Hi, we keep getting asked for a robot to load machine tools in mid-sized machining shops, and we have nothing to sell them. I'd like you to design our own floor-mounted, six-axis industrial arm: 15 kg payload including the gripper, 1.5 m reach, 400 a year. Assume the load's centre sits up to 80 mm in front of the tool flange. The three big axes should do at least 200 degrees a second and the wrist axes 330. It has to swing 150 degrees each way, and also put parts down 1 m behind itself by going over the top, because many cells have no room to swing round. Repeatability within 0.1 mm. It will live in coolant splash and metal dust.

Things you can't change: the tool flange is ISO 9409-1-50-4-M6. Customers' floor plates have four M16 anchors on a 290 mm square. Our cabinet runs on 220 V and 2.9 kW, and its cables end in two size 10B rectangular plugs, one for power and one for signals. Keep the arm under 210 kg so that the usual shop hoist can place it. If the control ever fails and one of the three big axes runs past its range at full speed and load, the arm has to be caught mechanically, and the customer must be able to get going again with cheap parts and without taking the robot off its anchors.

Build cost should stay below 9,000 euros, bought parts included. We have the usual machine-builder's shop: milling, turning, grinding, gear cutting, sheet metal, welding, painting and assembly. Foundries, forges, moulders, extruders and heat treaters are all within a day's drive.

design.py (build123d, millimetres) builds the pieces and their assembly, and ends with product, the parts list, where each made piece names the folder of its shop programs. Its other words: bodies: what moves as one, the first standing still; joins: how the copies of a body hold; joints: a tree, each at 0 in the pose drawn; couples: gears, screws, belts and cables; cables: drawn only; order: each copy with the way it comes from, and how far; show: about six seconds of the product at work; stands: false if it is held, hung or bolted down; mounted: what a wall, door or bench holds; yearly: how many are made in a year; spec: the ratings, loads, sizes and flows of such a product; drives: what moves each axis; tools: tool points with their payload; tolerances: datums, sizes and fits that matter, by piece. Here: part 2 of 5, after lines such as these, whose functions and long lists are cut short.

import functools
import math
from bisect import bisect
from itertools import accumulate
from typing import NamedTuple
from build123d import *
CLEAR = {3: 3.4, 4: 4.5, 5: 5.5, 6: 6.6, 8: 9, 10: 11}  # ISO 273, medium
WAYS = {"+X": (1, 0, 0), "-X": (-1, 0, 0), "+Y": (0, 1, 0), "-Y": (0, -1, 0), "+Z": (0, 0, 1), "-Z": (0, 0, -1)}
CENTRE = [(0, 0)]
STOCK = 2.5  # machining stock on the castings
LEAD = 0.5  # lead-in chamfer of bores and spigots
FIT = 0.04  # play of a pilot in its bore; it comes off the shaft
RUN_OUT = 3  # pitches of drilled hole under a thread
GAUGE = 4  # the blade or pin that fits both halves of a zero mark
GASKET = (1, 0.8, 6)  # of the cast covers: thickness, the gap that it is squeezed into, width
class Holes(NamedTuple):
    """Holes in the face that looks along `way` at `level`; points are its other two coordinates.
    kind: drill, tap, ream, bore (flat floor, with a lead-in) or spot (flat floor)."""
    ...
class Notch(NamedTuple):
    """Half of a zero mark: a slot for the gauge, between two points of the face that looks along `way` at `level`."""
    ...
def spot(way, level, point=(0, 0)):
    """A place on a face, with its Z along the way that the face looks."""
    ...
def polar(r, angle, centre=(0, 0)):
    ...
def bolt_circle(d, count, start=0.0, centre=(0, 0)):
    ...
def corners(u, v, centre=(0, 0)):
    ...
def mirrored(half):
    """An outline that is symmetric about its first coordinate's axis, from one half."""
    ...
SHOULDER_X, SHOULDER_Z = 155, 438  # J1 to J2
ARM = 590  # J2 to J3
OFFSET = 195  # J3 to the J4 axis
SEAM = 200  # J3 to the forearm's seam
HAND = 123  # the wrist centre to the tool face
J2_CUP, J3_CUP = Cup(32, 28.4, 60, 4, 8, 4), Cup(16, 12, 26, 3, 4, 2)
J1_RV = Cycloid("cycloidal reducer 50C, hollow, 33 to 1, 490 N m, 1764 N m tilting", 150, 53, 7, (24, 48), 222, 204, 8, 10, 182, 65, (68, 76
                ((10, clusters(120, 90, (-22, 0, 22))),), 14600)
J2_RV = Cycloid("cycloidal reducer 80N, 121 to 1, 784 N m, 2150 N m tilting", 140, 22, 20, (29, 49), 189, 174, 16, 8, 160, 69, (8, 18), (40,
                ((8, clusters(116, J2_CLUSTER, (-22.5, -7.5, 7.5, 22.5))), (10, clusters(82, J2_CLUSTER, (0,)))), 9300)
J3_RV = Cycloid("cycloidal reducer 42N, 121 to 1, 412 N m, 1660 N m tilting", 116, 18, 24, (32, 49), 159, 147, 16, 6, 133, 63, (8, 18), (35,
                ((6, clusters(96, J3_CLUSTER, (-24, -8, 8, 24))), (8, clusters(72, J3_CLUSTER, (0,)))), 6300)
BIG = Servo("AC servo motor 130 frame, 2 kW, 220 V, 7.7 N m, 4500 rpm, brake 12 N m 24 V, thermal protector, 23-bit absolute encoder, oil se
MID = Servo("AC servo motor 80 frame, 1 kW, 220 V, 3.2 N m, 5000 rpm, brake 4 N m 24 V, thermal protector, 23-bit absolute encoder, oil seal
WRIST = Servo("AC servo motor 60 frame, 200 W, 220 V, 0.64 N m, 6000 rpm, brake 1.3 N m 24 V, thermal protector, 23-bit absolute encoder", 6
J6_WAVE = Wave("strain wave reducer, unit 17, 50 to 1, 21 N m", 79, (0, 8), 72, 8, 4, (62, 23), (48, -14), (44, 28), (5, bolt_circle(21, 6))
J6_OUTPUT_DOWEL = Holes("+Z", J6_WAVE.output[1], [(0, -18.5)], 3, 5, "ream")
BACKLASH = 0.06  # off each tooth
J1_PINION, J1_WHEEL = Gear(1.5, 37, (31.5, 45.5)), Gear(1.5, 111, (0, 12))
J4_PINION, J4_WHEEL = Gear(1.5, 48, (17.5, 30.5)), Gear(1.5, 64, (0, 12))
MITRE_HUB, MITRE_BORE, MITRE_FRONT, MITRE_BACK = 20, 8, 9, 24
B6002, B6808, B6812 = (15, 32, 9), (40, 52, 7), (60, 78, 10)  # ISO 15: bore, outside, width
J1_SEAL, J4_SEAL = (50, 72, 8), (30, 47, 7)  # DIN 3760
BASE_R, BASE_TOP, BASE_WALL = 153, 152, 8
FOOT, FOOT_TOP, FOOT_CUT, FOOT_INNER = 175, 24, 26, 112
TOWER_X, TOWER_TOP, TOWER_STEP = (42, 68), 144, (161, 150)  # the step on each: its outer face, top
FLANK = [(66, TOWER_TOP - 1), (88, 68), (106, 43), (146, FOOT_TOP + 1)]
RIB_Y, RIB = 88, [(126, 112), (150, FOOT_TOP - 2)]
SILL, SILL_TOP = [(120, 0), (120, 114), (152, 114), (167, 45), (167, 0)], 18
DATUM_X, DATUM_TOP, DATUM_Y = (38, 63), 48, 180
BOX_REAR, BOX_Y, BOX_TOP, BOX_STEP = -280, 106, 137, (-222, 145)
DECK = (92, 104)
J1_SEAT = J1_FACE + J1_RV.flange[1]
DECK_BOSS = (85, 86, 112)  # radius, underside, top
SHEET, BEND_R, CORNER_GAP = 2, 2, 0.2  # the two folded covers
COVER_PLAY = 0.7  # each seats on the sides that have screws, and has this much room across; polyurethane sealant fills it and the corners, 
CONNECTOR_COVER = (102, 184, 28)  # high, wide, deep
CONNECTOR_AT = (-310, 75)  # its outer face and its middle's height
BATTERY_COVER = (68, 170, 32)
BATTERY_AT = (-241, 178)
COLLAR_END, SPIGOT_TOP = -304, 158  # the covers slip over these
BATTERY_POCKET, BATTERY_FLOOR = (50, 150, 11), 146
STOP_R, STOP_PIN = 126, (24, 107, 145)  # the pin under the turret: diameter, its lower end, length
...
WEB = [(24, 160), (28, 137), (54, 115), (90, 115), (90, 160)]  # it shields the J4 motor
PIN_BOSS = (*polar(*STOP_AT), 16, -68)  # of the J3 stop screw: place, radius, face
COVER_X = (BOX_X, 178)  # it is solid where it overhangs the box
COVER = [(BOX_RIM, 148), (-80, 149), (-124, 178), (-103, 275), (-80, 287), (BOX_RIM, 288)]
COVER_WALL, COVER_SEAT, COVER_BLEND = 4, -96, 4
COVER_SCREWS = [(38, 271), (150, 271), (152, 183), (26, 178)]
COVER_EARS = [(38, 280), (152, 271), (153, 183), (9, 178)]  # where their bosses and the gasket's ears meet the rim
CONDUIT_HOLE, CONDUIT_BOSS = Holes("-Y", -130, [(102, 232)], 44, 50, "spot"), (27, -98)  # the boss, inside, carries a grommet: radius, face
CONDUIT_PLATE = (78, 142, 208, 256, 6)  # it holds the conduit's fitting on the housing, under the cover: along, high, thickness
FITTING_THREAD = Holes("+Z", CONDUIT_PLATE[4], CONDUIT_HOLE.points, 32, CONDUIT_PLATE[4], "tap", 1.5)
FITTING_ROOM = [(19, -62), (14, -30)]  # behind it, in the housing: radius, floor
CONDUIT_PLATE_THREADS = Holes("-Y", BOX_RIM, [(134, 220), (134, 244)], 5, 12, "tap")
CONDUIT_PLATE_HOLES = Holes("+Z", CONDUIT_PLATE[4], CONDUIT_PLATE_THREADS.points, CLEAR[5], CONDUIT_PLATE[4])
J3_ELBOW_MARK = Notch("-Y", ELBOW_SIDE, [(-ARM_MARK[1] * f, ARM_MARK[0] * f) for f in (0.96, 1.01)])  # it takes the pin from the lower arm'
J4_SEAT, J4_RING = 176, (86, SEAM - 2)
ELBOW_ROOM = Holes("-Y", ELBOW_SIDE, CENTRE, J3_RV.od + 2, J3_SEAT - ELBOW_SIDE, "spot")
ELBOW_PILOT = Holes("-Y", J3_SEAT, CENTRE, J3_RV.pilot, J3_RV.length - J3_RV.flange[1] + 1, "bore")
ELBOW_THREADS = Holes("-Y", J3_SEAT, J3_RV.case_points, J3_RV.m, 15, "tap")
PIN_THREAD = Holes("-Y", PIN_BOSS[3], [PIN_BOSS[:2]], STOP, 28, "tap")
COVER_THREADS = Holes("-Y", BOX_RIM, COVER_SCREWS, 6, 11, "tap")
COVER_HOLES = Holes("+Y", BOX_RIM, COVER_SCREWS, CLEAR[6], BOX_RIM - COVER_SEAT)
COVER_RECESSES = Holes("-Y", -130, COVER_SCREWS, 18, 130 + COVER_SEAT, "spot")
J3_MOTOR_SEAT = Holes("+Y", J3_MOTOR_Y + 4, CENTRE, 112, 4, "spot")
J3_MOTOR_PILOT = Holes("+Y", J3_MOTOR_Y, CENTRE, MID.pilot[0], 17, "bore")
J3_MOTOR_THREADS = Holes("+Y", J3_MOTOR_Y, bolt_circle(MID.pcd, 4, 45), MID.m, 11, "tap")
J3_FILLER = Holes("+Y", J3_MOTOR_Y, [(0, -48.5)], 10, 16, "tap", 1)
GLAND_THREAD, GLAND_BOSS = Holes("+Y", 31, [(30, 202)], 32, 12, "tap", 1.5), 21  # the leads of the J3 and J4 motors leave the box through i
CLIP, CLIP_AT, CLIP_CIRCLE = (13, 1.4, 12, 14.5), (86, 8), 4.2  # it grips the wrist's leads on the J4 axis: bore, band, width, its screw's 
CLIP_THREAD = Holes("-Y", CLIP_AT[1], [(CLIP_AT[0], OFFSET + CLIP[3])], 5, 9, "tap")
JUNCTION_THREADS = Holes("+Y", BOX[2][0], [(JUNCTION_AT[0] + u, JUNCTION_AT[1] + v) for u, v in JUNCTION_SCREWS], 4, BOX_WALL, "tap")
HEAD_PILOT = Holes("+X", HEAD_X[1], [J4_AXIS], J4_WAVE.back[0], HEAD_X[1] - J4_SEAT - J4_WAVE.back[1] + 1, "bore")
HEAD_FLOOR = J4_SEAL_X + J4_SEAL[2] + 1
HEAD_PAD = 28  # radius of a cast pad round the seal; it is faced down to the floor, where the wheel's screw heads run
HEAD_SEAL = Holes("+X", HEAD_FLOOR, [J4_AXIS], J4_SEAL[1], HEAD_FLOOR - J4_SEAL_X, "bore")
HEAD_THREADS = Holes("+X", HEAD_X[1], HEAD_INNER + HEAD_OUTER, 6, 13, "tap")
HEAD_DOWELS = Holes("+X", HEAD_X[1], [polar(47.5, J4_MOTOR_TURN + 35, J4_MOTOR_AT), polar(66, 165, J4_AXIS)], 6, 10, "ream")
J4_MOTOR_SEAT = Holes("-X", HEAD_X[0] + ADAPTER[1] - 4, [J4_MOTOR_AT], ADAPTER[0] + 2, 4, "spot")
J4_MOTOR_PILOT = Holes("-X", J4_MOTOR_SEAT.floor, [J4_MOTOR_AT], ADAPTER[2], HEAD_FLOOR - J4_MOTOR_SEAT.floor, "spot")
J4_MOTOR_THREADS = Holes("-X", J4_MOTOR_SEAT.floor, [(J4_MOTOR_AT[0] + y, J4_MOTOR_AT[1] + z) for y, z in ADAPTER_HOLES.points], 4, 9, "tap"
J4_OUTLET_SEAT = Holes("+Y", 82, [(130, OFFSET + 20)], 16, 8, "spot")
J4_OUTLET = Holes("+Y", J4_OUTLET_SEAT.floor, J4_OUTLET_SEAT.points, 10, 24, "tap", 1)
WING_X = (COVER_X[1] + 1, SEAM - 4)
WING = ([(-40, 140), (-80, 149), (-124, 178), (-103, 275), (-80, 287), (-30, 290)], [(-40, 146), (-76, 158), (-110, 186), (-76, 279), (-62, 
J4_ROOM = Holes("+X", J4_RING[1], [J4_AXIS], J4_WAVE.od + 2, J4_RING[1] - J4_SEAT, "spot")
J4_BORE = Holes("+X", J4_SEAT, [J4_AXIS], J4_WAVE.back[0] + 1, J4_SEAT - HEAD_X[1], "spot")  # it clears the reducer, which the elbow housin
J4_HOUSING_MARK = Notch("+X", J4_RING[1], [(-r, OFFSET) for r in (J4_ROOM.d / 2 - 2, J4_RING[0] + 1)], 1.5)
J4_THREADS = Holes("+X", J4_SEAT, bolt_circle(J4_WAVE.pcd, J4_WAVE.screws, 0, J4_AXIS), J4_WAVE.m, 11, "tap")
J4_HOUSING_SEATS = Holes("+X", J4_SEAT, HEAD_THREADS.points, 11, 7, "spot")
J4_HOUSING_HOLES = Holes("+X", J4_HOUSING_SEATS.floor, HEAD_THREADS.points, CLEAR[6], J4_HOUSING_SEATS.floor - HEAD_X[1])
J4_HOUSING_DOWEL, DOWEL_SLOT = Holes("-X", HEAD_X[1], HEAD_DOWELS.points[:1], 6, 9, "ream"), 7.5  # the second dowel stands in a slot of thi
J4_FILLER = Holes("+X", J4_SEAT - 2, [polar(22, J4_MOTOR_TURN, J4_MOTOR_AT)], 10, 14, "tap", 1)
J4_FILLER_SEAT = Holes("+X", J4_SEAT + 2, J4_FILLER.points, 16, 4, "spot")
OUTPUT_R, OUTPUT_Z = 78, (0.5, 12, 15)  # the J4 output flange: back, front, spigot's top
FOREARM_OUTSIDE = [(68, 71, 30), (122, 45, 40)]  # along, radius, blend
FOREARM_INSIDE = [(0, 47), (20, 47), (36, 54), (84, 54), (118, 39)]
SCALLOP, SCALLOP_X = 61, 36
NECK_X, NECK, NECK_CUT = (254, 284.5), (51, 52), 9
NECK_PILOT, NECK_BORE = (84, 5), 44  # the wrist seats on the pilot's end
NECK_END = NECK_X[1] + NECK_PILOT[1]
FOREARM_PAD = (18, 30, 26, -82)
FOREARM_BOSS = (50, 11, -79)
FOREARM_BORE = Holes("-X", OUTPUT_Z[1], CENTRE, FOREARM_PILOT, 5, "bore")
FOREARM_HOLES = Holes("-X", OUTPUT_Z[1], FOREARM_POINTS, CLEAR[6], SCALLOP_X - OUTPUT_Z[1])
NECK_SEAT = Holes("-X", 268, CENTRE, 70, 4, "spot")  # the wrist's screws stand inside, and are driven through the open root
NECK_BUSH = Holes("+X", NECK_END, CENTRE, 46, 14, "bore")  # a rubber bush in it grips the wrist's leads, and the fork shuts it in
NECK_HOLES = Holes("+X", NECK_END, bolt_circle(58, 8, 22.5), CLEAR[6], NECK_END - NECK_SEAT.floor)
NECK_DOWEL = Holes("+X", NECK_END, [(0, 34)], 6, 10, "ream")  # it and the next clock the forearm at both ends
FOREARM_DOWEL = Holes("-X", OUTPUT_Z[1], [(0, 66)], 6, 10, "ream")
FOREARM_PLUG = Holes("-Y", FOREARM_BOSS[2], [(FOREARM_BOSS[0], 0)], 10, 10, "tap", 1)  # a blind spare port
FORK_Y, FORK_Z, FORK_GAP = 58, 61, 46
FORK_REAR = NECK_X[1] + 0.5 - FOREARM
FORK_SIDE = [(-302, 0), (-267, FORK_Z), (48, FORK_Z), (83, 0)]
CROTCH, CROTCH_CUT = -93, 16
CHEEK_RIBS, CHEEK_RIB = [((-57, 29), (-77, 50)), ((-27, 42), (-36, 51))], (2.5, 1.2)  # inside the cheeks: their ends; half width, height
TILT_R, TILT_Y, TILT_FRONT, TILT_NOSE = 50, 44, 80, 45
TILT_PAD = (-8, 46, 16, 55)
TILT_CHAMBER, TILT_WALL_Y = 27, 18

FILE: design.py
J6_FILLER_SEAT = Holes("+Z", TILT_PAD[3], [(10, 0)], 16, 3, "spot")
J6_FILLER = Holes("+Z", J6_FILLER_SEAT.floor, J6_FILLER_SEAT.points, 10, 30, "tap", 1)
QUILL_SEAT, QUILL_FLANGE = -37, (77, 5)  # the housing of the J6 pinion's bearings
QUILL = (27, 31, 45, 60.5)  # its inner end, where its pilot begins, its shoulder's diameter, its outer end
QUILL_ROOM = Holes("-Y", -TILT_Y, CENTRE, QUILL_FLANGE[0] + 2, TILT_Y + QUILL_SEAT, "spot")
QUILL_BORE = Holes("-Y", QUILL_SEAT, CENTRE, 2 * TILT_CHAMBER, TILT_WALL_Y - QUILL_SEAT, "bore")
QUILL_THREADS = Holes("-Y", QUILL_SEAT, bolt_circle(67, 4, 45), 4, 9, "tap")
QUILL_HOLES = Holes("+Z", QUILL_FLANGE[1] - QUILL_SEAT, QUILL_THREADS.points, CLEAR[4], QUILL_FLANGE[1])
QUILL_RING = 34  # the O-ring round its pilot
SHAFT_START, SHAFT_BEARINGS, SHAFT_END = 11, (30, 47), 80  # from the wrist centre, on both bevel shafts
SHAFT_COLLAR, SHAFT_STEP = 19, 14
SHAFT_THREAD = Holes("+Z", SHAFT_END, CENTRE, 3, 10, "tap")
SHAFT_KEYS = [(WRIST.shaft[0], *WRIST.key, 64.5, 78.5), (MITRE_BORE, 2, 0.8, 12.5, 22.5)]  # DIN 6885: shaft, width, height over it, from, to
CIRCLIP = (33.7, 1.3, 1.2, 27)  # DIN 472, 32: groove, its width, thickness, free bore
CIRCLIP_AT, BEARING_SHOULDER = SHAFT_BEARINGS[1] + B6002[2], 28.5
J6_PILOT = Holes("+X", TILT_FRONT, CENTRE, J6_WAVE.back[0], 20, "bore")
J6_BEARING_BORE = Holes("+X", J6_PILOT.floor, CENTRE, B6002[1], J6_PILOT.floor - SHAFT_BEARINGS[0], "bore")
J6_SHOULDER = Holes("+X", SHAFT_BEARINGS[0], CENTRE, BEARING_SHOULDER, 9, "spot")
J6_THREADS = Holes("+X", TILT_FRONT, bolt_circle(J6_WAVE.pcd, J6_WAVE.screws, 22.5), J6_WAVE.m, 13, "tap")
J6_CAP = (87, 0.5, 19)  # diameter; back and front, from the reducer's seat
J6_CAP_SEATS = Holes("+Z", J6_CAP[2], J6_THREADS.points, 7.5, 5, "spot")
J6_CAP_HOLES = Holes("+Z", J6_CAP_SEATS.floor, J6_THREADS.points, CLEAR[4], J6_CAP_SEATS.floor - J6_WAVE.flange[1])
J6_CAP_MARK = Notch("+Z", J6_CAP[2], [(J6_CAP[0] / 2 - 4, 0), (J6_CAP[0] / 2 + 3, 0)])
# The tool face is ISO 9409-1-50-4-M6; heights are from it.
TOOL_D, TOOL_T, TOOL_HUB, TOOL_SPIGOT = 86, 17, (52, 2), (63, 8)  # the spigot at the front centres tools from outside: diameter, length
TOOL_RECESS = Holes("+Z", 0, CENTRE, 31.5, 11, "bore")  # 6 deep over the screws' heads
TOOL_BACK = TILT_FRONT + J6_WAVE.output[1] - HAND
TOOL_THREADS = Holes("+Z", 0, bolt_circle(50, 4, 45), 6, 10, "tap")
TOOL_DOWEL = Holes("+Z", 0, [(0, 25)], 6, 8, "ream")
TOOL_HOLES = Holes("+Z", TOOL_RECESS.floor, J6_WAVE.bolts[1], CLEAR[5], TOOL_RECESS.floor - TOOL_BACK)
TOOL_PILOT = Holes("-Z", -TOOL_T - TOOL_HUB[1], CENTRE, J6_WAVE.output[0], TOOL_T + TOOL_HUB[1] + TOOL_BACK, "bore")
TOOL_BACK_DOWEL = Holes("-Z", TOOL_BACK, J6_OUTPUT_DOWEL.points, J6_OUTPUT_DOWEL.d, 5, "ream")
J6_TOOL_MARK = Notch("-Z", -TOOL_T, J6_CAP_MARK.ends)

# ================================================================ features


def plane(axis, level):
    """The sketch plane square to an axis; its coordinates are the other two, in order."""
    return {"X": Plane.YZ.offset(level), "Y": Plane.XZ.offset(-level), "Z": Plane.XY.offset(level)}[axis]


def outline(points, r=0.0):
    """A polygon whose corners are rounded by r, or by their own third number."""
    with BuildSketch(mode=Mode.PRIVATE) as shape:
        area = sum(p[0] * q[1] - p[1] * q[0] for p, q in zip(points, [*points[1:], points[0]]))
        Polygon(*[p[:2] for p in (points if area > 0 else points[::-1])], align=None)
        for p in points:
            if radius := p[2] if len(p) > 2 else r:
                fillet(shape.vertices().sort_by_distance((p[0], p[1], 0))[0], radius)
    return shape.face()


def rectangle(u0, u1, v0, v1, r=0.0):
    return outline([(u0, v0), (u1, v0), (u1, v1), (u0, v1)], r)


def disc(r, centre=(0, 0)):
    return Face(Wire.make_circle(r, Plane((*centre, 0))))


def teardrop(a, ra, b, rb):
    """Two circles and their common tangents."""
    way = math.degrees(math.atan2(b[1] - a[1], b[0] - a[0]))
    side = math.degrees(math.acos((ra - rb) / math.dist(a, b)))
    first = [polar(ra, way + t, a) for t in (side, 180, -side)]
    second = [polar(rb, way + t, b) for t in (-side, 0, side)]
    return Face(Wire([Edge.make_three_point_arc(*first), Edge.make_line(first[2], second[0]), Edge.make_three_point_arc(*second), Edge.make_line(second[2], first[0])]))


def oblong(centre, length, width, angle):
    return teardrop(polar((width - length) / 2, angle, centre), width / 2, polar((length - width) / 2, angle, centre), width / 2)


def slab(axis, start, end, face, taper=0.0, mode=Mode.ADD):
    """Extrudes a face along an axis from one level to another, with draft toward the second."""
    placed, way = plane(axis, start) * face, Vector(WAYS[("+" if end > start else "-") + axis])
    return extrude(placed if placed.normal_at().dot(way) > 0 else -placed, amount=abs(end - start), taper=taper, mode=mode)


def faceted(axis, levels, mode=Mode.ADD):
    """A ruled loft through (level, face) pairs."""
    return loft([plane(axis, level) * face for level, face in levels], ruled=True, mode=mode)


def turned(profile, place=Location(), mode=Mode.ADD):
    """Revolves (radius, height) points about the Z of a place."""
    return revolve(place * (Plane.XZ * outline(profile)), Axis(place), mode=mode)


def cut(*patterns):
    """Drills, taps, reams, bores or spot-faces each pattern of holes."""
    tools = []
    for h in patterns:
        r, deep = h.d / 2, -h.depth
        if h.kind in ("tap", "ream"):
            core, end = (h.core / 2, deep - RUN_OUT * h.pitch) if h.kind == "tap" else (r - 0.1, deep - 1)
            profile = [(0, 0), (r, 0), (r, deep), (core, deep), (core, end), (0, end - core * math.tan(math.radians(20)))]
        elif h.kind == "bore":
            profile = [(0, 0), (r + LEAD, 0), (r, -LEAD), (r, deep), (0, deep)]
        else:
            profile = [(0, 0), (r, 0), (r, deep), (0, deep)]
        tool = Solid.revolve(Face(Wire.make_polygon([(x, 0, z) for x, z in profile])), 360, Axis.Z)
        tools += [tool.moved(place) for place in h.places()]
    add(tools, mode=Mode.SUBTRACT, clean=False)


def face_off(way, level, face, height=2 * STOCK):
    """Mills the stock off a face."""
    slab(way[1], level, level + height * sum(WAYS[way]), face, mode=Mode.SUBTRACT)


def notch(*marks):
    for n in marks:
        face_off(n.way, n.floor, teardrop(n.ends[0], GAUGE / 2, n.ends[1], GAUGE / 2), n.depth + 1)


def xyz(place, x=0.0, y=0.0, z=0.0):
    return [round(v, 3) for v in (place * Pos(x, y, z)).position]


def smooth(rows, x):
    """The row at x, on curves that pass through the given rows and never overshoot them."""
    rates = [[(v - u) / (b[0] - a[0]) for u, v in zip(a, b)] for a, b in zip(rows, rows[1:])]
    slopes = [rates[0], *([2 * p * q / (p + q) if p * q > 0 else 0 for p, q in zip(a, b)] for a, b in zip(rates, rates[1:])), rates[-1]]
    k = min(max(bisect([r[0] for r in rows], x) - 1, 0), len(rows) - 2)
    h = rows[k + 1][0] - rows[k][0]
    t = (x - rows[k][0]) / h
    return [(1 + 2 * t) * (1 - t) ** 2 * a + t * (1 - t) ** 2 * h * p + t * t * (3 - 2 * t) * b + t * t * (t - 1) * h * q for a, b, p, q in zip(rows[k], rows[k + 1], slopes[k], slopes[k + 1])]


def spaced(points, count):
    """count + 1 points at even steps along a fine polyline."""
    run = [0, *accumulate(math.dist(a, b) for a, b in zip(points, points[1:]))]
    marks = [(min(bisect(run, s := run[-1] * k / count), len(run) - 1), s) for k in range(count + 1)]
    return [tuple(u + (v - u) * (s - run[i - 1]) / (run[i] - run[i - 1]) for u, v in zip(points[i - 1], points[i])) for i, s in marks]


def gear_outline(module, teeth):
    """Involute teeth, 20 degrees, the first one on +X."""
    pitch, angle = module * teeth / 2, math.radians(20)
    base, tip, root = pitch * math.cos(angle), pitch + module, pitch - 1.25 * module
    start = max(base, pitch - module)

    def half(r):
        lean = math.acos(base / r)
        return math.degrees((math.pi * module / 2 - BACKLASH) / (2 * pitch) + math.tan(angle) - angle - math.tan(lean) + lean)

    step, edges = 360 / teeth, []
    foot = min(half(start) + math.degrees(0.2 * module / root), 0.47 * step)
    for k in range(teeth):
        rise, fall = ([polar(root, k * step + s * foot), *(polar(r, k * step + s * half(r)) for r in (start, pitch, tip))] for s in (-1, 1))
        edges += [Edge.make_line(*rise[:2]), Edge.make_three_point_arc(*rise[1:]), Edge.make_three_point_arc(rise[3], polar(tip, k * step), fall[3]),
                  Edge.make_three_point_arc(*fall[:0:-1]), Edge.make_line(*fall[1::-1]), Edge.make_line(fall[0], polar(root, (k + 1) * step - foot))]
    return Face(Wire(edges))


# ================================================================ base


@functools.cache
def base_body():
    sole = -STOCK
    with BuildPart() as foot:
        slab("Z", sole, FOOT_TOP, outline([(TOWER_X[1], FOOT_INNER - 20, 0), (FOOT_INNER + 30, FOOT_INNER - 20, 0), (FOOT, FOOT_INNER + 12), (FOOT, FOOT - FOOT_CUT), (FOOT - FOOT_CUT, FOOT), (TOWER_X[1], FOOT, 0)], 10), 1.2)
        slab("Z", sole, TOWER_TOP, rectangle(TOWER_X[0] - 3, TOWER_X[1] + 3, BASE_R - 30, FOOT, 5), 1.2)
        slab("Z", TOWER_TOP - 1, TOWER_STEP[1], rectangle(TOWER_X[0] + 1, TOWER_X[1] - 1, BASE_R - 26, TOWER_STEP[0], 3), 3)
        with BuildPart() as flank:  # the gusset that sweeps down to the foot
            slab("Z", sole, TOWER_TOP, rectangle(TOWER_X[0] + 5, FOOT - FOOT_CUT - 4, FOOT - 15, FOOT), 1.2)
            slab("Y", 0, FOOT + 5, outline([(0, sole, 0), (0, FLANK[0][1], 0), (*FLANK[0], 0), (*FLANK[1], 50), (*FLANK[2], 50), (*FLANK[3], 0), (FLANK[3][0], sole, 0)]), mode=Mode.INTERSECT)
        slab("Z", sole, DATUM_TOP, rectangle(DATUM_X[0] - 1, DATUM_X[1], FOOT - 12, DATUM_Y + STOCK, 3), 1.2)
    with BuildPart() as rib:
        slab("Z", sole, RIB[0][1], rectangle(RIB[0][0] - 10, RIB[1][0], RIB_Y - 7, RIB_Y + 7), 1.5)
        slab("Y", 0, FOOT, outline([(0, sole), (0, RIB[0][1]), *RIB, (RIB[1][0] - 12, SILL_TOP - 6), (RIB[1][0] - 12, sole)]), mode=Mode.INTERSECT)
    with BuildPart() as base:
        add([foot.part, rib.part, mirror(foot.part, Plane.YZ, mode=Mode.PRIVATE)])
        mirror(about=Plane.XZ)
        turned([(0, sole), (BASE_R + 3, sole), (BASE_R, BASE_TOP, 2), (0, BASE_TOP)])
        turned([(0, BASE_TOP), (BASE_R - BASE_WALL, BASE_TOP), (BASE_R - BASE_WALL - 1.5, DECK[1], 5), (DECK_BOSS[0] + 2, DECK[1], 3), (DECK_BOSS[0], DECK_BOSS[2]), (0, DECK_BOSS[2])], mode=Mode.SUBTRACT)
        slab("Z", sole, SILL_TOP, outline(mirrored(SILL[1:-1]), 6), 2)
        with BuildPart() as box:
            slab("Z", sole, BOX_STEP[1], rectangle(BOX_REAR - 1, -90, -BOX_Y - 1, BOX_Y + 1, 7), 1)
            slab("Y", -BASE_R, BASE_R, outline([(BOX_STEP[0], BOX_STEP[1] + 1), (BOX_STEP[0] + 11, BOX_TOP), (0, BOX_TOP), (0, BOX_STEP[1] + 1)]), mode=Mode.SUBTRACT)
            slab("Z", sole, BASE_TOP, disc(BASE_R - 4), mode=Mode.SUBTRACT)
        slab("Z", BOX_TOP - 4, SPIGOT_TOP, rectangle(*battery_spigot(STOCK + 0.5), 5), 1.5)
        slab("X", BOX_REAR + 5, COLLAR_END, rectangle(*connector_collar(STOCK), 5))
        slab("Z", DECK[1] - 1, STOP_LUG[2], rectangle(4 - BASE_R, -STOP_LUG[0], -STOP_LUG[1] / 2, STOP_LUG[1] / 2, 3), 1.5)
        half, face, top = STOP_WINDOW_PAD
        slab("Z", sole, top, rectangle(-half, half, BASE_R - 20, face).cut(disc(BASE_R - 4)).face())
    return base.part


def battery_spigot(more=0.0):
    """From and to in X, then in Y."""
    x, y = (size / 2 - SHEET + more for size in BATTERY_COVER[:2])
    return BATTERY_AT[0] - x, BATTERY_AT[0] + x - COVER_PLAY, COVER_PLAY / 2 - y, y - COVER_PLAY / 2


def connector_collar(more=0.0):
    """From and to in Y, then in Z."""
    z, y = (size / 2 - SHEET + more for size in CONNECTOR_COVER[:2])
    return -y, y - COVER_PLAY, CONNECTOR_AT[1] - z + COVER_PLAY, CONNECTOR_AT[1] + z


@functools.cache
def base_hollow():
    low, inside = -STOCK - 5, BASE_R - BASE_WALL + 1
    with BuildPart() as room:
        turned([(0, low), (inside, low), (inside, DECK[0], 8), (DECK_BOSS[0], DECK[0], 3), (DECK_BOSS[0] - 6, DECK_BOSS[1] - STOCK), (0, DECK_BOSS[1] - STOCK)])
        with BuildPart() as box:
            slab("X", BOX_REAR + BASE_WALL, -90, outline(mirrored([(low, BOX_Y - BASE_WALL, 0), (BOX_TOP - BASE_WALL, BOX_Y - BASE_WALL - 1, 6)])).transformed(rotate=(0, 0, 90)))
            slab("Z", DECK[0], BASE_TOP, disc(BASE_R), mode=Mode.SUBTRACT)
            slab("Z", BOX_TOP, BASE_CLAMP[1] - STOCK, oblong((BASE_CLAMP[0], 0), BASE_CLAMP_BOSS, CLAMP_WIDTH + 2, 90), 2, mode=Mode.SUBTRACT)
        slab("X", COLLAR_END - 5, BOX_REAR + 20, rectangle(*connector_collar(-8), 8))
        slab("Z", DECK[0] - 10, DECK_BOSS[2], disc(BASE_TUBE_BORE.d / 2 - STOCK))
        half, sill, top, inner = STOP_WINDOW
        slab("Y", inner, STOP_WINDOW_PAD[1] + 5, rectangle(-half, half, sill, top, 8))
    return room.part

def make_base():
    with BuildPart() as base:
        add(base_body())
        add(base_hollow(), mode=Mode.SUBTRACT)
        face_off("-Z", 0, disc(400))
        face_off("-Z", DECK_BOSS[1], disc(DECK_BOSS[0]))
        face_off("-Z", BASE_CLAMP[1], outline(corners(CLAMP_WIDTH, BASE_CLAMP_BOSS / 2 + 8, (BASE_CLAMP[0], 0))))
        for side in ("-Y", "+Y"):
            face_off(side, DATUM_Y * sum(WAYS[side]), rectangle(-FOOT, FOOT, -5, TOWER_TOP))
        face_off("+Z", BATTERY_AT[1] - BATTERY_COVER[2], rectangle(*battery_spigot(8)).cut(rectangle(*battery_spigot(), 5)), 20)
        face_off("-X", CONNECTOR_AT[0] + CONNECTOR_COVER[2], rectangle(*connector_collar(8)).cut(rectangle(*connector_collar(), 5)), 30)
        face_off("+Z", BATTERY_FLOOR, rectangle(BATTERY_AT[0] - BATTERY_POCKET[0] / 2, BATTERY_AT[0] + BATTERY_POCKET[0] / 2, -BATTERY_POCKET[1] / 2, BATTERY_POCKET[1] / 2, 6), 20)
        cut(ANCHOR_SEATS, ANCHORS, BASE_PILOT, BASE_BOLTS, BASE_TUBE_BORE, BASE_TUBE_THREADS, BASE_DRAIN)
        cut(*COLLAR_THREADS, SPIGOT_THREADS, BOARD_THREADS, BATTERY_WAY, BASE_CLAMP_THREADS, EARTH_THREAD, PANE_THREADS)
        notch(J1_BASE_MARK)
    return base.part


# ================================================================ turret


def turret_section(z, x0, x1, y0, y1, n):
    """A level section; both halves lean in from the parting, for draft."""
    x, half, edges = (x0 + x1) / 2, (x1 - x0) / 2, []
    parting = TURRET_PARTING * min((n - 2) / 0.4, 1)
    for reach in (y0 - parting, y1 - parting):
        lean = min(0.03 * abs(reach), 0.6 * half) * min((n - 2) / 0.4, 1)
        turns = [k * math.pi / 300 for k in range(301)]
        rise = [abs(math.sin(t)) ** (2 / n) if 0 < k < 300 else 0 for k, t in enumerate(turns)]
        points = spaced([(x + (half - lean * r) * math.copysign(abs(math.cos(t)) ** (2 / n), math.cos(t)), parting + reach * r, z) for t, r in zip(turns, rise)], 12)
        ways = [Vector(-lean, way * reach, 0).normalized() * math.dist(*points[:2]) for way in (1, -1)]
        edges.append(Edge.make_spline(points, ways, parameters=list(range(13)), scale=False))
    return Wire(edges)


def turret_loft(wall=0.0, low=TURRET_ROWS[0][0], high=None):
    """From the round foot up into the lug, which closes as a barrel about J2."""
    rows, radius = [], TURRET_ROWS[-1][0] - SHOULDER_Z
    for k in range(100):
        z, x0, x1, y0, y1, n = smooth(TURRET_ROWS, low + ((high or SHOULDER_Z) - low) * k / 99)
        rows.append((z, x0 + 2 * wall, x1 - 1.2 * wall, y0 + 1.2 * wall, y1 - 1.2 * wall, n))
    for k in range(1, 0 if high else 85):
        f = math.cos(math.radians(k))
        thin = 1 - 0.5 * (1 - f) ** 4
        rows.append((SHOULDER_Z + radius * math.sin(math.radians(k)), SHOULDER_X - radius * f, SHOULDER_X + radius * f, TURRET_PARTING + (y0 - TURRET_PARTING) * thin, TURRET_PARTING + (y1 - TURRET_PARTING) * thin, n))
    return Solid.make_loft([turret_section(*row) for row in spaced(rows, 6 if high else 22)])


def motor_pad():
    half, r = J1_MOTOR_PAD
    return (outline(corners(half, half, J1_MOTOR_AT)) & disc(r, J1_MOTOR_AT)).face()


@functools.cache
def turret_body():
    foot, ring, step = J1_SEAT - STOCK, *TURRET_RING
    with BuildPart() as turret:
        add(turret_loft())
        turned([(0, foot), (ring, foot), (ring, step - 1), (ring + 1.5, TURRET_ROWS[0][0] + 0.5), (0, TURRET_ROWS[0][0] + 0.5)])
        slab("Y", TURRET_PARTING - 8, SHOULDER_RING[1] - STOCK, disc(SHOULDER_RING[0] + 1, SHOULDER), 1.2)
        slab("Y", -60, BRACKET_Y - STOCK, outline(BRACKET_PAD, 12), 1.5)
        slab("Y", -70, BOSS_Y, disc(STUD_BOSS[2] + 5, STUD_BOSS[:2]), 5)
        (y, z), face, half = J2_FRONT_THREAD.points[0], J2_FRONT_THREAD.level, J2_CUP_LUG
        slab("Y", -70, y - half, rectangle(face - 42, face + STOCK + 1.5, z - half - 2, z + half + 2, 4), 1.5)
        slab("Y", -70, y - half + 3, rectangle(*J2_FRONT_RIB, 4), 1.5)
        slab("Y", -50, -82, oblong(MARK_BOSS[:2], 50, 26, MARK_BOSS[2]), 4)
        slab("Y", -70, BOSS_Y, outline(corners(SPARE_BOSS[2] + 4, SPARE_BOSS[2] + 2, SPARE_BOSS[:2]), 8), 3)
        slab("Y", -14, 14, outline([(BASE_R - 10, step - 4), (BASE_R + 16, step - 4), (BASE_R + 16, 216), (BASE_R - 10, 216)], 3))  # the pad over the J1 zero mark
        slab("Z", SHELF[2], SHELF_TOP + STOCK, rectangle(SHELF[0], -120, -SHELF[1], SHELF[1], 14))
        slab("Z", J1_MOTOR_Z - 26, J1_MOTOR_Z + STOCK, motor_pad())
        slab("Z", step + 3, J1_MOTOR_Z - 20, disc(J1_PINION.tip / 2 + 14, J1_MOTOR_AT))
        slab("Z", SHOULDER_Z + 90, J2_FILLER.level + STOCK, disc(13, J2_FILLER.points[0]))
        slab("Z", TURRET_DECK - 10, EYE_THREAD.level + STOCK, disc(14, EYE_THREAD.points[0]))
        x, half, far, z = LIFT_PAD
        slab("Y", TURRET_PARTING - 1, far, rectangle(x - half - 1, x + half + 1, SHOULDER_Z + 2, z + STOCK + 1, 3), 1.2)
        (x, y), half = J2_CUP_THREAD.points[0], J2_CUP_LUG
        slab("Y", -70, y - half, rectangle(x - half - 2, x + half + 2, BRACKET_PAD[2][1] - 10, J2_CUP_THREAD.level + STOCK + 1.5, 4), 1.5)
        half, r, far = J2_MARK_LUG
        slab("Y", far, SHOULDER_RING[1] - STOCK, rectangle(SHOULDER_X - half, SHOULDER_X + half, SHOULDER_Z + SHOULDER_RING[0] - 3, SHOULDER_Z + r, 2), 1.5)
    return turret.part


@functools.cache
def turret_hollow():
    with BuildPart() as bridge:
        thick, half, span = BRIDGE
        slab("X", HARNESS_CLAMP.axis, HARNESS_CLAMP.axis + thick, rectangle(-half, half, TURRET_DECK - 6, TURRET_CLAMP_Z + CLAMP_WIDTH / 2, 4))
        slab("X", HARNESS_CLAMP.axis, HARNESS_CLAMP.axis + thick, rectangle(-span, span, TURRET_DECK - 10, TURRET_CLAMP_Z - CLAMP_WIDTH / 2, 2), mode=Mode.SUBTRACT)
    with BuildPart() as bay:
        add(turret_loft(TURRET_WALL, TURRET_DECK - 4, SHOULDER_Z - 70))
        slab("Z", TURRET_DECK - 2, SHOULDER_Z, outline([(-190, BAY_Y, 0), (20, BAY_Y, 20), (44, 30, 8), (BAY_X + 12, 38, 8), (BAY_X + 12, 200, 0), (-190, 200, 0)]))
        slab("Z", 0, TURRET_DECK, disc(400), mode=Mode.SUBTRACT)
        faceted("Y", [(-100, disc(SHOULDER_RING[0] + 16, SHOULDER)), (60, disc(SHOULDER_RING[0], SHOULDER))], mode=Mode.SUBTRACT)
        slab("Z", TURRET_DECK, J1_MOTOR_Z + STOCK, motor_pad(), mode=Mode.SUBTRACT)
        slab("Z", TURRET_DECK, EYE_THREAD.level + STOCK, disc(14, EYE_THREAD.points[0]), mode=Mode.SUBTRACT)
        slab("Z", TURRET_DECK, TURRET_STOP_BORE.floor, outline(corners(STOP_SEAT, STOP_SEAT, (STOP_R, 0)), 14), mode=Mode.SUBTRACT)
        add(bridge.part, mode=Mode.SUBTRACT)
    with BuildPart() as room:
        add(bay.part)
        low, pilot, bearing = J1_SEAT - STOCK - 5, J1_RV.pilot / 2 - STOCK, B6812[1] / 2 - 6
        turned([(0, low), (pilot, low), (pilot, TURRET_BEARING.level, 3), (bearing, TURRET_BEARING.level), (bearing, TURRET_DECK + 1), (0, TURRET_DECK + 1)])
        slab("Z", TURRET_PILOT.floor + 5, J1_MOTOR_Z + STOCK + 1, disc(J1_PINION.tip / 2 + 4, J1_MOTOR_AT))
        for start, span in RIM_POCKETS:
            revolve(Rot(Z=start) * (Plane.XZ * outline([(114, low), (141, low), (139, 200, 6), (122, 216, 6), (100, 216, 5), (100, 190, 5), (114, 186, 3)])), Axis.Z, span)
        x0, x1, top, half = STOP_POCKET
        slab("Z", low, top, rectangle(x0, x1, -half, half, 8))
        gears, mouth, pilot, front, (r, y0, y1) = J2_RV.pilot / 2 - STOCK, SHOULDER_ROOM.d / 2 - STOCK, BIG.pilot[0] / 2 - STOCK, SHOULDER_RING[1] - STOCK, SHOULDER_CHAMBER
        turned([(0, front - 20), (SHOULDER_RING[0] + 22, front - 20), (SHOULDER_RING[0], front + 0.5), (mouth, front + 0.5), (mouth, J2_SEAT - STOCK), (gears, J2_SEAT - STOCK), (gears, y0, 3), (r, y0, 6), (r, y1 - 4, 6),
                (pilot, y1, 5), (pilot, J2_MOTOR_Y + STOCK + 5), (0, J2_MOTOR_Y + STOCK + 5)], spot("+Y", 0, SHOULDER))
        half, r = J2_MOTOR_SEAT
        slab("Y", J2_MOTOR_Y + STOCK, 70, outline(corners(half + 1, half + 1, SHOULDER), r))
        slab("Y", STOP_SEAT + 2, 135, outline(TURRET_WINDOW))
    return room.part


def make_turret():
    with BuildPart() as turret:
        add(turret_body())
        add(turret_hollow(), mode=Mode.SUBTRACT)
        face_off("-Z", J1_SEAT, disc(200))
        face_off("-Y", SHOULDER_RING[1], disc(SHOULDER_RING[0] + 2, SHOULDER))
        face_off("+Y", J2_MOTOR_Y, outline(corners(J2_MOTOR_SEAT[0], J2_MOTOR_SEAT[0], SHOULDER), J2_MOTOR_SEAT[1]))
        face_off("-Y", BRACKET_Y, outline(BRACKET_PAD))
        face_off("+Z", J1_MOTOR_Z, motor_pad())
        face_off("+Z", SHELF_TOP, rectangle(SHELF[0] - 1, -150, -SHELF[1] - 1, SHELF[1] + 1))
        face_off("+Z", SHELF_TOP, teardrop(SHELF_RELIEF_ENDS[0], SHELF_RELIEF[0] / 2, SHELF_RELIEF_ENDS[1], SHELF_RELIEF[0] / 2), TURRET_DECK + 1 - SHELF_TOP)
        x, half, far, z = LIFT_PAD
        face_off("+Z", z, rectangle(x - half - 3, x + half + 3, TURRET_PARTING - 5, far + 5))
        for h, d in ((EYE_THREAD, 28), (J2_FILLER, 28), (J2_CUP_THREAD, J2_CUP.d + 2)):
            face_off("+Z", h.level, disc(d / 2, h.points[0]))
        face_off("+X", J2_FRONT_THREAD.level, disc(J2_CUP.d / 2 + 1, J2_FRONT_THREAD.points[0]))
        cut(TURRET_PILOT, TURRET_THREADS, TURRET_BEARING, TURRET_STOP_BORE, TURRET_SEAL, TUBE_GROMMET_HOLE, J1_MOTOR_PILOT, J1_MOTOR_THREADS, J1_FILLER_SEAT, J1_FILLER, EYE_THREAD, LIFT_THREADS, SHELF_THREADS)
        cut(SHOULDER_ROOM, SHOULDER_PILOT, SHOULDER_THREADS, J2_MOTOR_PILOT, J2_MOTOR_THREADS, J2_FILLER, BRACKET_THREADS, SPARE_THREAD, J2_CUP_THREAD, J2_FRONT_THREAD, TURRET_CLAMP_THREADS, STOP_PIN_THREAD)
        face_off("-Y", SHOULDER_RING[1], teardrop(J2_TURRET_MARK.ends[0], 10, J2_TURRET_MARK.ends[1], 10))
        notch(J1_TURRET_MARK, J2_TURRET_MARK)
    return turret.part


# ================================================================ lower arm


def arm_section(x, z):
    """Across the arm: a rounded outer edge, a bevelled inner edge, and draft from the middle."""
    _, _, outer, inner, bevel = smooth(ARM_ROWS, x)
    beyond = max(-x / SHOULDER_HUB, (x - ARM) / ELBOW_HUB, 0) ** 6  # 1 at the tips of the hubs
    outer, inner, lean = outer + 0.6 * ARM_EDGE * beyond, inner - 2 * beyond, ARM_DRAFT * z
    edge, narrow = ARM_EDGE * z / math.hypot(z, 25), bevel * z / math.hypot(z, 25)
    half = [(outer, 0), (outer + lean, z - edge), (outer + lean + 0.32 * ARM_EDGE, z - 0.3 * edge), (outer + lean + 1.1 * ARM_EDGE, z), (inner - 2.4 * bevel, z), (inner - lean, z - narrow), (inner, 0)]
    edges = []
    for way in (1, -1):
        p = [(x, y, way * v) for y, v in half]
        edges += [Edge.make_line(*p[:2]), Edge.make_spline(p[1:4]), *(Edge.make_line(a, b) for a, b in zip(p[3:], p[4:]))]
    return Wire(edges)


def arm_loft():
    side = [polar(SHOULDER_HUB, a) for a in range(178, 90, -2)] + [smooth(ARM_ROWS, x)[:2] for x in range(0, ARM, 5)] + [polar(ELBOW_HUB, a, (ARM, 0)) for a in range(90, 1, -2)]
    return Solid.make_loft([arm_section(x, z) for x, z in spaced(side, 40)])


def arm_bow(inset=0.0, outer=None):
    """All that lies between the arm's bowed outer and inner faces, which have draft from the middle."""
    rows = [smooth(ARM_ROWS, x) for x in range(ARM_ROWS[0][0], ARM_ROWS[-1][0] + 1, 10)]
    wires = []
    for z in (-110, 0, 110):
        lean = abs(z) * ARM_DRAFT + inset
        out, inner = [(r[0], outer or r[2] + lean, z) for r in rows], [(r[0], r[3] - lean, z) for r in rows[::-1]]
        wires.append(Wire([Edge.make_spline(out), Edge.make_line(out[-1], inner[0]), Edge.make_spline(inner), Edge.make_line(inner[-1], out[0])]))
    return Solid.make_loft(wires, ruled=True)


def arm_tunnel():
    sections = []
    for x in range(*ARM_TUNNEL):
        _, half, outer, inner, bevel = smooth(ARM_ROWS, x)
        z, y0, y1 = half - ARM_WALL, outer + ARM_WALL + 2, inner - ARM_WALL - 2
        sections.append(plane("X", x) * outline(mirrored([(y0, z, 14), (y1 - 2 * bevel - 5, z, 8), (y1, z - bevel - 3, 6)])))
    return Solid.make_loft([s.outer_wire() for s in sections])


@functools.cache
def arm_body():
    (x0, x1), (y0, y1), top = ARM_BLOCK
    with BuildPart() as horn:
        slab("Z", -35, -170, rectangle(30, 140, *ARM_HORN_Y), 1.5)
        slab("Y", -160, -90, outline(ARM_HORN), mode=Mode.INTERSECT)
    with BuildPart() as pads:
        for x in ARM_PADS:
            outer = smooth(ARM_ROWS, x)[2]
            slab("Y", outer + 6, outer - ARM_PAD[2] - 2, oblong((x, 0), ARM_PAD[1], ARM_PAD[0], 90))
        add(arm_bow(-ARM_PAD[2]), mode=Mode.INTERSECT)
    with BuildPart() as arm:
        add(arm_loft())
        add(pads.part)
        slab("Y", -90, ARM_HUB_FACES[0] + STOCK, disc(SHOULDER_HUB - 5))
        slab("Y", -95, ARM_HUB_FACES[1] + STOCK, disc(ELBOW_HUB - 2, (ARM, 0)))
        add(horn.part)
        slab("Z", 0, top, rectangle(x0 - 1, x1 + 1, y0 - 1, y1 + 1, 3), 1.5)
        slab("Z", 30, top - 18, rectangle(x0 - 4, x1 - 2, -215, -170, 6), 3)  # a pad for the user's brackets
        slab("Y", *ARM_LUG_Y, outline([(ARM + x, z) for x, z in ARM_LUG], 3))
        pocket, depth = ARM_LUG_POCKET
        face_off("-Y", ARM_LUG_Y[0] + depth, Pos(ARM, 0) * rectangle(*pocket, 4).cut(disc(ELBOW_HUB + 1)).face(), depth)
        slab("Y", ARM_MARK_HOLE.level, ARM_LUG_Y[1], teardrop(ARM_MARK_HOLE.points[0], 6.5, (ARM + 50, 33), 12))
        for h, (*_, root) in zip(J3_CUP_THREADS, J3_STOPS):
            slab("Y", root, BACKING_TOP, outline([tuple((h.frame * Pos(outward, 0, -back)).position)[::2] for back, outward in BACKING], 1))
    return arm.part


@functools.cache
def arm_hollow():
    with BuildPart() as pockets:
        for (x, r), (tip, tip_r), floor in POCKETS:
            slab("Y", floor - STOCK, -270, teardrop((x, 0), r, (tip, 0), tip_r))
        add(arm_bow(ARM_WALL + 4, outer=-265), mode=Mode.INTERSECT)
    with BuildPart() as room:
        add([arm_tunnel(), pockets.part])
        for h in ARM_PILOTS:
            slab("Y", h.floor + STOCK, h.level + STOCK + 5, disc(h.d / 2 - STOCK, h.points[0]))
        for x in ARM_CLAMPS:  # posts that carry the conduit's clamps
            slab("Y", ARM_CLAMP_SEAT - STOCK, -80, oblong((x, 0), CONDUIT_CLAMP.length + 3, 13, 90), mode=Mode.SUBTRACT)
    return room.part


def make_lower_arm():
    with BuildPart() as arm:
        add(arm_body())
        add(arm_hollow(), mode=Mode.SUBTRACT)
        face_off("+Y", ARM_HUB_FACES[0], disc(SHOULDER_HUB))
        face_off("+Y", ARM_HUB_FACES[1], disc(ELBOW_HUB, (ARM, 0)))
        for x in ARM_CLAMPS:
            face_off("-Y", ARM_CLAMP_SEAT, oblong((x, 0), CONDUIT_CLAMP.length + 4, 20, 90))
        cut(*ARM_PILOTS, *ARM_FLOORS, *ARM_BOLTS, *ARM_PLUGS, ARM_CLAMP_THREADS, ARM_MARK_HOLE, *J3_CUP_THREADS)
        notch(J2_ARM_MARK)
    return arm.part


# ================================================================ elbow


def head_outline(less=0.0):
    return teardrop(J4_AXIS, HEAD_R - less, J4_MOTOR_AT, LOBE_R - less)


def rim_outline(front, inset=0.0):
    """The cable box and its cover from the side: their rear corners are round."""
    x, low, high, r = BOX_X + inset, BOX[0][1] + inset, BOX[-1][1] - inset, BOX_CORNER - inset
    return outline([(x, low, r), (front, low, 0), (front, high, 0), (x, high, r)])


@functools.cache
def elbow_body():
    with BuildPart() as head:
        slab("X", BOX_X, HEAD_X[1] + STOCK, outline([(y - STOCK * (y == BOX_RIM), z, 6 * (y != BOX_RIM)) for y, z in BOX]))
        slab("Y", -100, 100, rim_outline(SEAM, -0.2), mode=Mode.INTERSECT)
        slab("Z", BOX[4][1], BOX_LUG[2], rectangle(*BOX_LUG[0], *BOX_LUG[1], 3))
        slab("X", HEAD_X[0] - STOCK, HEAD_X[1] + STOCK, head_outline())
        slab("Y", BOX_RIM - STOCK, -100, rectangle(0, SEAM, 0, 300), mode=Mode.SUBTRACT)
    with BuildPart() as elbow:
        turned([(0, ELBOW_SIDE), (ELBOW_R - 1.2, ELBOW_SIDE, 1.5), (ELBOW_R, ELBOW_PARTING), (ELBOW_R - 7, 10, 10), (0, 10)], spot("+Y", 0))
        faceted("Y", [(y, outline(points, 6)) for y, points in LEG.items()])
        add(head.part)
        slab("Y", ELBOW_PARTING - 3, ELBOW_PARTING + 3, outline(WEB, 4))
        slab("Y", ELBOW_SIDE + 4, PIN_BOSS[3] - STOCK, disc(PIN_BOSS[2] + 1.5, PIN_BOSS[:2]), 5)
        slab("Y", ELBOW_PARTING - 8, ELBOW_SIDE + 1, teardrop((0, 0), ELBOW_R - 2, PIN_BOSS[:2], PIN_BOSS[2] + 5), 3)  # the rim sweeps out round that boss
        slab("Y", BOX[2][0] - 14, GLAND_THREAD.level + STOCK, disc(GLAND_BOSS, GLAND_THREAD.points[0]))
    return elbow.part

@functools.cache
def elbow_hollow():
    with BuildPart() as box:
        low, high = BOX[0][1] + BOX_WALL, BOX[4][1] - BOX_WALL
        floor = BOX[2][0] - BOX_WALL
        slab("X", BOX_X + BOX_WALL, HEAD_X[0] - 1, outline([(BOX_RIM - 8, low, 0), (BOX[1][0] - 3, low, 5), (floor, BOX[2][1] + 2, 5), (floor, BOX[3][1] - 0.5, 5), (BOX[4][0] - 2, high, 5), (BOX_RIM - 8, high, 0)]))
        for screw, root in zip(COVER_SCREWS, COVER_EARS):
            slab("Y", BOX_RIM - 10, BOX_RIM + 24, teardrop(screw, 8.5, root, 8.5), mode=Mode.SUBTRACT)
        x, z = CLIP_THREAD.points[0]
        slab("Y", CLIP_AT[1], BOX[2][0], rectangle(x - 8, x + 8, OFFSET - 12, z + 8, 3), mode=Mode.SUBTRACT)
        for r, end in FITTING_ROOM:
            slab("Y", BOX_RIM - 8, end, disc(r, CONDUIT_HOLE.points[0]))
    with BuildPart() as room:
        add(box.part)
        side, gears, pilot = ELBOW_SIDE - 5, J3_RV.pilot / 2 - STOCK, MID.pilot[0] / 2 - STOCK
        turned([(0, side), (ELBOW_ROOM.d / 2 - STOCK, side), (ELBOW_ROOM.d / 2 - STOCK, J3_SEAT - STOCK), (gears, J3_SEAT - STOCK), (gears, -16, 3), (pilot, -16, 3), (pilot, J3_MOTOR_Y + STOCK),
                (J3_MOTOR_SEAT.d / 2 + 1, J3_MOTOR_Y + STOCK), (J3_MOTOR_SEAT.d / 2 + 8, 40), (0, 40)], spot("+Y", 0))
        slab("X", HEAD_FLOOR, HEAD_X[1] + STOCK + 5, disc(HEAD_PILOT.d / 2 - STOCK, J4_AXIS))
        slab("X", HEAD_FLOOR, HEAD_X[1] + STOCK + 5, disc(J4_PINION.tip / 2 + 2.5, J4_MOTOR_AT))
        slab("X", HEAD_FLOOR, HEAD_FLOOR + STOCK, disc(HEAD_PAD, J4_AXIS), mode=Mode.SUBTRACT)
        slab("X", HEAD_X[0] - 10, HEAD_FLOOR + STOCK + 1, disc(J4_SEAL[0] / 2 + 4, J4_AXIS))
        slab("X", HEAD_X[0] - 10, HEAD_FLOOR + 1, disc(J4_MOTOR_PILOT.d / 2 - STOCK, J4_MOTOR_AT))
        faceted("Y", [(y, outline([(91, -2), (low - 10, -2), (low, 24), (high, 104), (93, 104)], 5)) for y, low, high in LEG_ROOM])
        slab("Y", -20, 36, outline([(92, 0), (123, 0), (144, 34), (145, 62), (112, 62), (93, 46)], 5))
        edge = polar(LOBE_R + 1, 75, J4_MOTOR_AT)  # the adapter's recess opens to the far side
        for face in (disc(LOBE_R + 1, J4_MOTOR_AT), outline([J4_MOTOR_AT, polar(0.5, 255, edge), polar(44, -8, edge), polar(LOBE_R + 3, 0, J4_MOTOR_AT)])):
            slab("X", HEAD_X[0] - 26, J4_MOTOR_SEAT.floor - STOCK, face)
    return room.part


def make_elbow_housing():
    with BuildPart() as elbow:
        add(elbow_body())
        add(elbow_hollow(), mode=Mode.SUBTRACT)
        face_off("-Y", PIN_BOSS[3], disc(PIN_BOSS[2] + 4, PIN_BOSS[:2]))
        face_off("+Y", GLAND_THREAD.level, disc(GLAND_BOSS + 1, GLAND_THREAD.points[0]))
        face_off("-Y", BOX_RIM, rectangle(-10, SEAM, 100, 300))
        face_off("+X", HEAD_X[1], rectangle(-120, 140, 40, 300))
        face_off("+X", HEAD_FLOOR, disc(HEAD_PAD + 2, J4_AXIS))
        cut(ELBOW_ROOM, ELBOW_PILOT, ELBOW_THREADS, PIN_THREAD, COVER_THREADS, JUNCTION_THREADS, J3_MOTOR_SEAT, J3_MOTOR_PILOT, J3_MOTOR_THREADS, J3_FILLER, GLAND_THREAD)
        cut(CONDUIT_PLATE_THREADS, CLIP_THREAD)
        notch(J3_ELBOW_MARK)
        cut(HEAD_PILOT, HEAD_SEAL, HEAD_THREADS, HEAD_DOWELS, J4_MOTOR_SEAT, J4_MOTOR_PILOT, J4_MOTOR_THREADS, J4_OUTLET_SEAT, J4_OUTLET)
    return elbow.part


@functools.cache
def j4_housing_body():
    with BuildPart() as housing:
        slab("X", HEAD_X[1] - STOCK, J4_SEAT, head_outline(-1), 2)
        slab("X", HEAD_X[1] - STOCK, J4_RING[1], disc(J4_RING[0] + 1, J4_AXIS), 1.5)
        faceted("X", [(x, outline(points, 4)) for x, points in zip(WING_X, WING)])
        slab("X", HEAD_X[1] - STOCK, WING_X[0], rectangle(-130, BOX_RIM + 0.5, 100, 300), mode=Mode.SUBTRACT)
    return housing.part


@functools.cache
def j4_housing_hollow():
    with BuildPart() as room:
        back, front, bore, recess = HEAD_X[1] - STOCK - 5, J4_RING[1] + 5, J4_BORE.d / 2 - STOCK, J4_ROOM.d / 2 - STOCK
        turned([(0, back), (bore, back), (bore, J4_SEAT + STOCK), (recess, J4_SEAT + STOCK), (recess, front), (0, front)], spot("+X", 0, J4_AXIS))
    return room.part


def dowel_slot():
    (y0, z0), (y1, z1) = HEAD_DOWELS.points
    return oblong((y1, z1), DOWEL_SLOT, HEAD_DOWELS.d, math.degrees(math.atan2(z1 - z0, y1 - y0)))


def make_j4_housing():
    with BuildPart() as housing:
        add(j4_housing_body())
        add(j4_housing_hollow(), mode=Mode.SUBTRACT)
        face_off("-X", HEAD_X[1], disc(200, J4_AXIS))
        cut(J4_ROOM, J4_BORE, J4_THREADS, J4_HOUSING_SEATS, J4_HOUSING_HOLES, J4_HOUSING_DOWEL, J4_FILLER_SEAT, J4_FILLER)
        slab("X", HEAD_X[1], J4_HOUSING_DOWEL.floor, dowel_slot(), mode=Mode.SUBTRACT)
        notch(J4_HOUSING_MARK)
    return housing.part


@functools.cache
def elbow_cover_body():
    rim = BOX_RIM + STOCK
    with BuildPart() as cover:
        slab("X", COVER_X[0] - 1, COVER_X[1] + 1, outline([(rim, COVER[0][1], 0), *[(*p, 5) for p in COVER[1:-1]], (rim, COVER[-1][1], 0)]))
        slab("Y", rim, -130, rim_outline(COVER_X[1], -0.2), 1.5, mode=Mode.INTERSECT)
        fillet(cover.faces().sort_by(Axis.X)[0].edges().sort_by(Axis.Y)[0], COVER_BLEND)  # all round its rear face
    return cover.part


@functools.cache
def elbow_cover_hollow():
    rim, w = BOX_RIM + STOCK + 1, COVER_WALL
    inside = [(rim, COVER[0][1] + w, 0), *[(y + a * w, z + b * w, 3) for (y, z), (a, b) in zip(COVER[1:-1], ((0.4, 1), (1.1, 0.5), (0.9, -0.7), (0.4, -1)))], (rim, COVER[-1][1] - w, 0)]
    with BuildPart() as room:
        slab("X", *COVER_X, outline(inside))
        slab("Y", rim, -130, rim_outline(HEAD_X[1] - GASKET[2], w - 0.2), 2, mode=Mode.INTERSECT)
        for point in COVER_SCREWS:
            slab("Y", -130, rim, disc(15, point), 2, mode=Mode.SUBTRACT)
        slab("Y", -130, CONDUIT_BOSS[1], disc(CONDUIT_BOSS[0], CONDUIT_HOLE.points[0]).cut(disc(CONDUIT_HOLE.d / 2 - STOCK, CONDUIT_HOLE.points[0])), mode=Mode.SUBTRACT)
    return room.part


def make_elbow_cover():
    with BuildPart() as cover:
        add(elbow_cover_body())
        add(elbow_cover_hollow(), mode=Mode.SUBTRACT)
        face_off("+Y", BOX_RIM - GASKET[1], rectangle(-10, SEAM, 100, 320))
        cut(COVER_RECESSES, COVER_HOLES, CONDUIT_HOLE)
    return cover.part


def elbow_gasket_outline():
    with BuildSketch(mode=Mode.PRIVATE) as gasket:
        add(rim_outline(HEAD_X[1]))
        add(rim_outline(HEAD_X[1] - GASKET[2], GASKET[2]), mode=Mode.SUBTRACT)
        add([teardrop(screw, 6.8, root, 6.8) for screw, root in zip(COVER_SCREWS, COVER_EARS)])
        add([disc(COVER_HOLES.d / 2, point) for point in COVER_SCREWS], mode=Mode.SUBTRACT)
    return gasket.face()


def make_elbow_gasket():
    with BuildPart() as gasket:
        slab("Z", 0, GASKET[0], elbow_gasket_outline())
    return gasket.part


def make_conduit_plate():
    with BuildPart() as plate:
        slab("Z", 0, CONDUIT_PLATE[4], rectangle(*CONDUIT_PLATE[:4], 8))
        cut(FITTING_THREAD, CONDUIT_PLATE_HOLES)
    return plate.part


# ================================================================ forearm


@functools.cache
def forearm_body():
    back, front, tube = OUTPUT_Z[1] - STOCK, NECK_END + STOCK, FOREARM_OUTSIDE[-1][1]
    (y, z), c = NECK, NECK_CUT
    with BuildPart() as neck:  # the square flange at the wrist
        slab("X", NECK_X[0] - 5, NECK_X[1] + STOCK, outline(mirrored([(-y, z - c - 2, 8), (c - y, z - 1.2, 8), (0, z, 0), (y - c, z - 1.2, 8), (y, z - c - 2, 8)])))
        turned([(0, NECK_X[0] - 3), (80, NECK_X[0] + 2), (80, front), (0, front)], spot("+X", 0), mode=Mode.INTERSECT)
    with BuildPart() as arm:
        turned([(0, back), (OUTPUT_R, back), (OUTPUT_R, SCALLOP_X - 6, 30), *[(r, x, blend) for x, r, blend in FOREARM_OUTSIDE], (tube, front), (0, front)], spot("+X", 0))
        for angle in (45, 135, 225, 315):  # scallops over the bolts
            extrude(Rot(X=angle) * (Plane.XZ * outline([(SCALLOP_X + 1.5, SCALLOP), (SCALLOP_X + 0.5, SCALLOP + 24), (140, SCALLOP + 24), (140, SCALLOP)])), amount=60, both=True, mode=Mode.SUBTRACT)
        add(neck.part)
        slab("Y", -60, FOREARM_PAD[3], rectangle(FOREARM_PAD[0] - 1, FOREARM_PAD[1] + 1, -FOREARM_PAD[2], FOREARM_PAD[2], 3), 2)  # the pad at the J4 zero mark
        slab("Y", -60, FOREARM_BOSS[2] - 1.5, disc(FOREARM_BOSS[1] + 1, FOREARM_PLUG.points[0]), 3)
    return arm.part


@functools.cache
def forearm_hollow():
    with BuildPart() as room:
        end, seat, step, bush = NECK_END + STOCK + 5, NECK_SEAT.floor - STOCK, NECK_BUSH.floor + STOCK, NECK_BUSH.d / 2 - STOCK
        turned([(0, 0), *[(r, x, 20 * (x > 0)) for x, r in FOREARM_INSIDE], (FOREARM_INSIDE[-1][1], seat, 3), (NECK_BORE / 2, seat), (NECK_BORE / 2, step), (bush, step), (bush, end), (0, end)], spot("+X", 0))
    return room.part


def make_forearm():
    with BuildPart() as arm:
        add(forearm_body())
        add(forearm_hollow(), mode=Mode.SUBTRACT)
        face_off("-X", OUTPUT_Z[1], disc(100))
        r, top = (NECK_PILOT[0] - FIT) / 2, NECK_END
        turned([(0, top), (r - LEAD, top), (r, top - LEAD), (r, NECK_X[1]), (100, NECK_X[1]), (100, top + 10), (0, top + 10)], spot("+X", 0), mode=Mode.SUBTRACT)
        for angle in (45, 135, 225, 315):  # seats of the bolts' heads
            extrude(Rot(X=angle) * (Plane.XZ * rectangle(SCALLOP_X, SCALLOP_X + 10, SCALLOP + 0.5, 100)), amount=55, both=True, mode=Mode.SUBTRACT)
        face_off("-Y", FOREARM_BOSS[2], disc(14, FOREARM_PLUG.points[0]))
        cut(FOREARM_BORE, FOREARM_HOLES, FOREARM_DOWEL, NECK_SEAT, NECK_BUSH, NECK_HOLES, NECK_DOWEL, FOREARM_PLUG)
    return arm.part


# ================================================================ wrist


def hexagon(half, inset=0.0, r=10.0):
    """The long hexagon of the fork's side, from the corners of its upper half."""
    (x0, _), (x1, z), (x2, _), (x3, _) = half
    return outline(mirrored([(x0 + 1.15 * inset, 0), (x1 + 0.58 * inset, z - inset), (x2 - 0.58 * inset, z - inset), (x3 - 1.15 * inset, 0)]), r)


@functools.cache
def fork_body():
    side, lean = FORK_Y + STOCK, FORK_Z * math.tan(math.radians(1.2))
    gaps = [outline(mirrored([(CROTCH - d, FORK_GAP - CROTCH_CUT + d, 5), (CROTCH + CROTCH_CUT - d, FORK_GAP + d, 5), (100, FORK_GAP + d, 0)])) for d in (lean, 0, lean)]
    with BuildPart() as fork:
        slab("Y", -side, side, hexagon(FORK_SIDE))
        faceted("Z", zip((-FORK_Z - 1, 0, FORK_Z + 1), gaps), mode=Mode.SUBTRACT)
        slab("X", FORK_REAR - STOCK, FORK_SIDE[0][0], rectangle(-NECK[0] + 1, NECK[0] - 1, -70, 70), mode=Mode.SUBTRACT)
        slab("X", FORK_REAR - STOCK, FORK_SIDE[1][0] + 4, outline(corners(NECK[0], NECK[1]), 10))
        for y, z in corners(1, 1):
            for a, b in CHEEK_RIBS:
                slab("Y", y * (FORK_GAP + 3), y * (FORK_GAP + lean / 2 - CHEEK_RIB[1]), teardrop((a[0], z * a[1]), CHEEK_RIB[0], (b[0], z * b[1]), CHEEK_RIB[0]))
    return fork.part
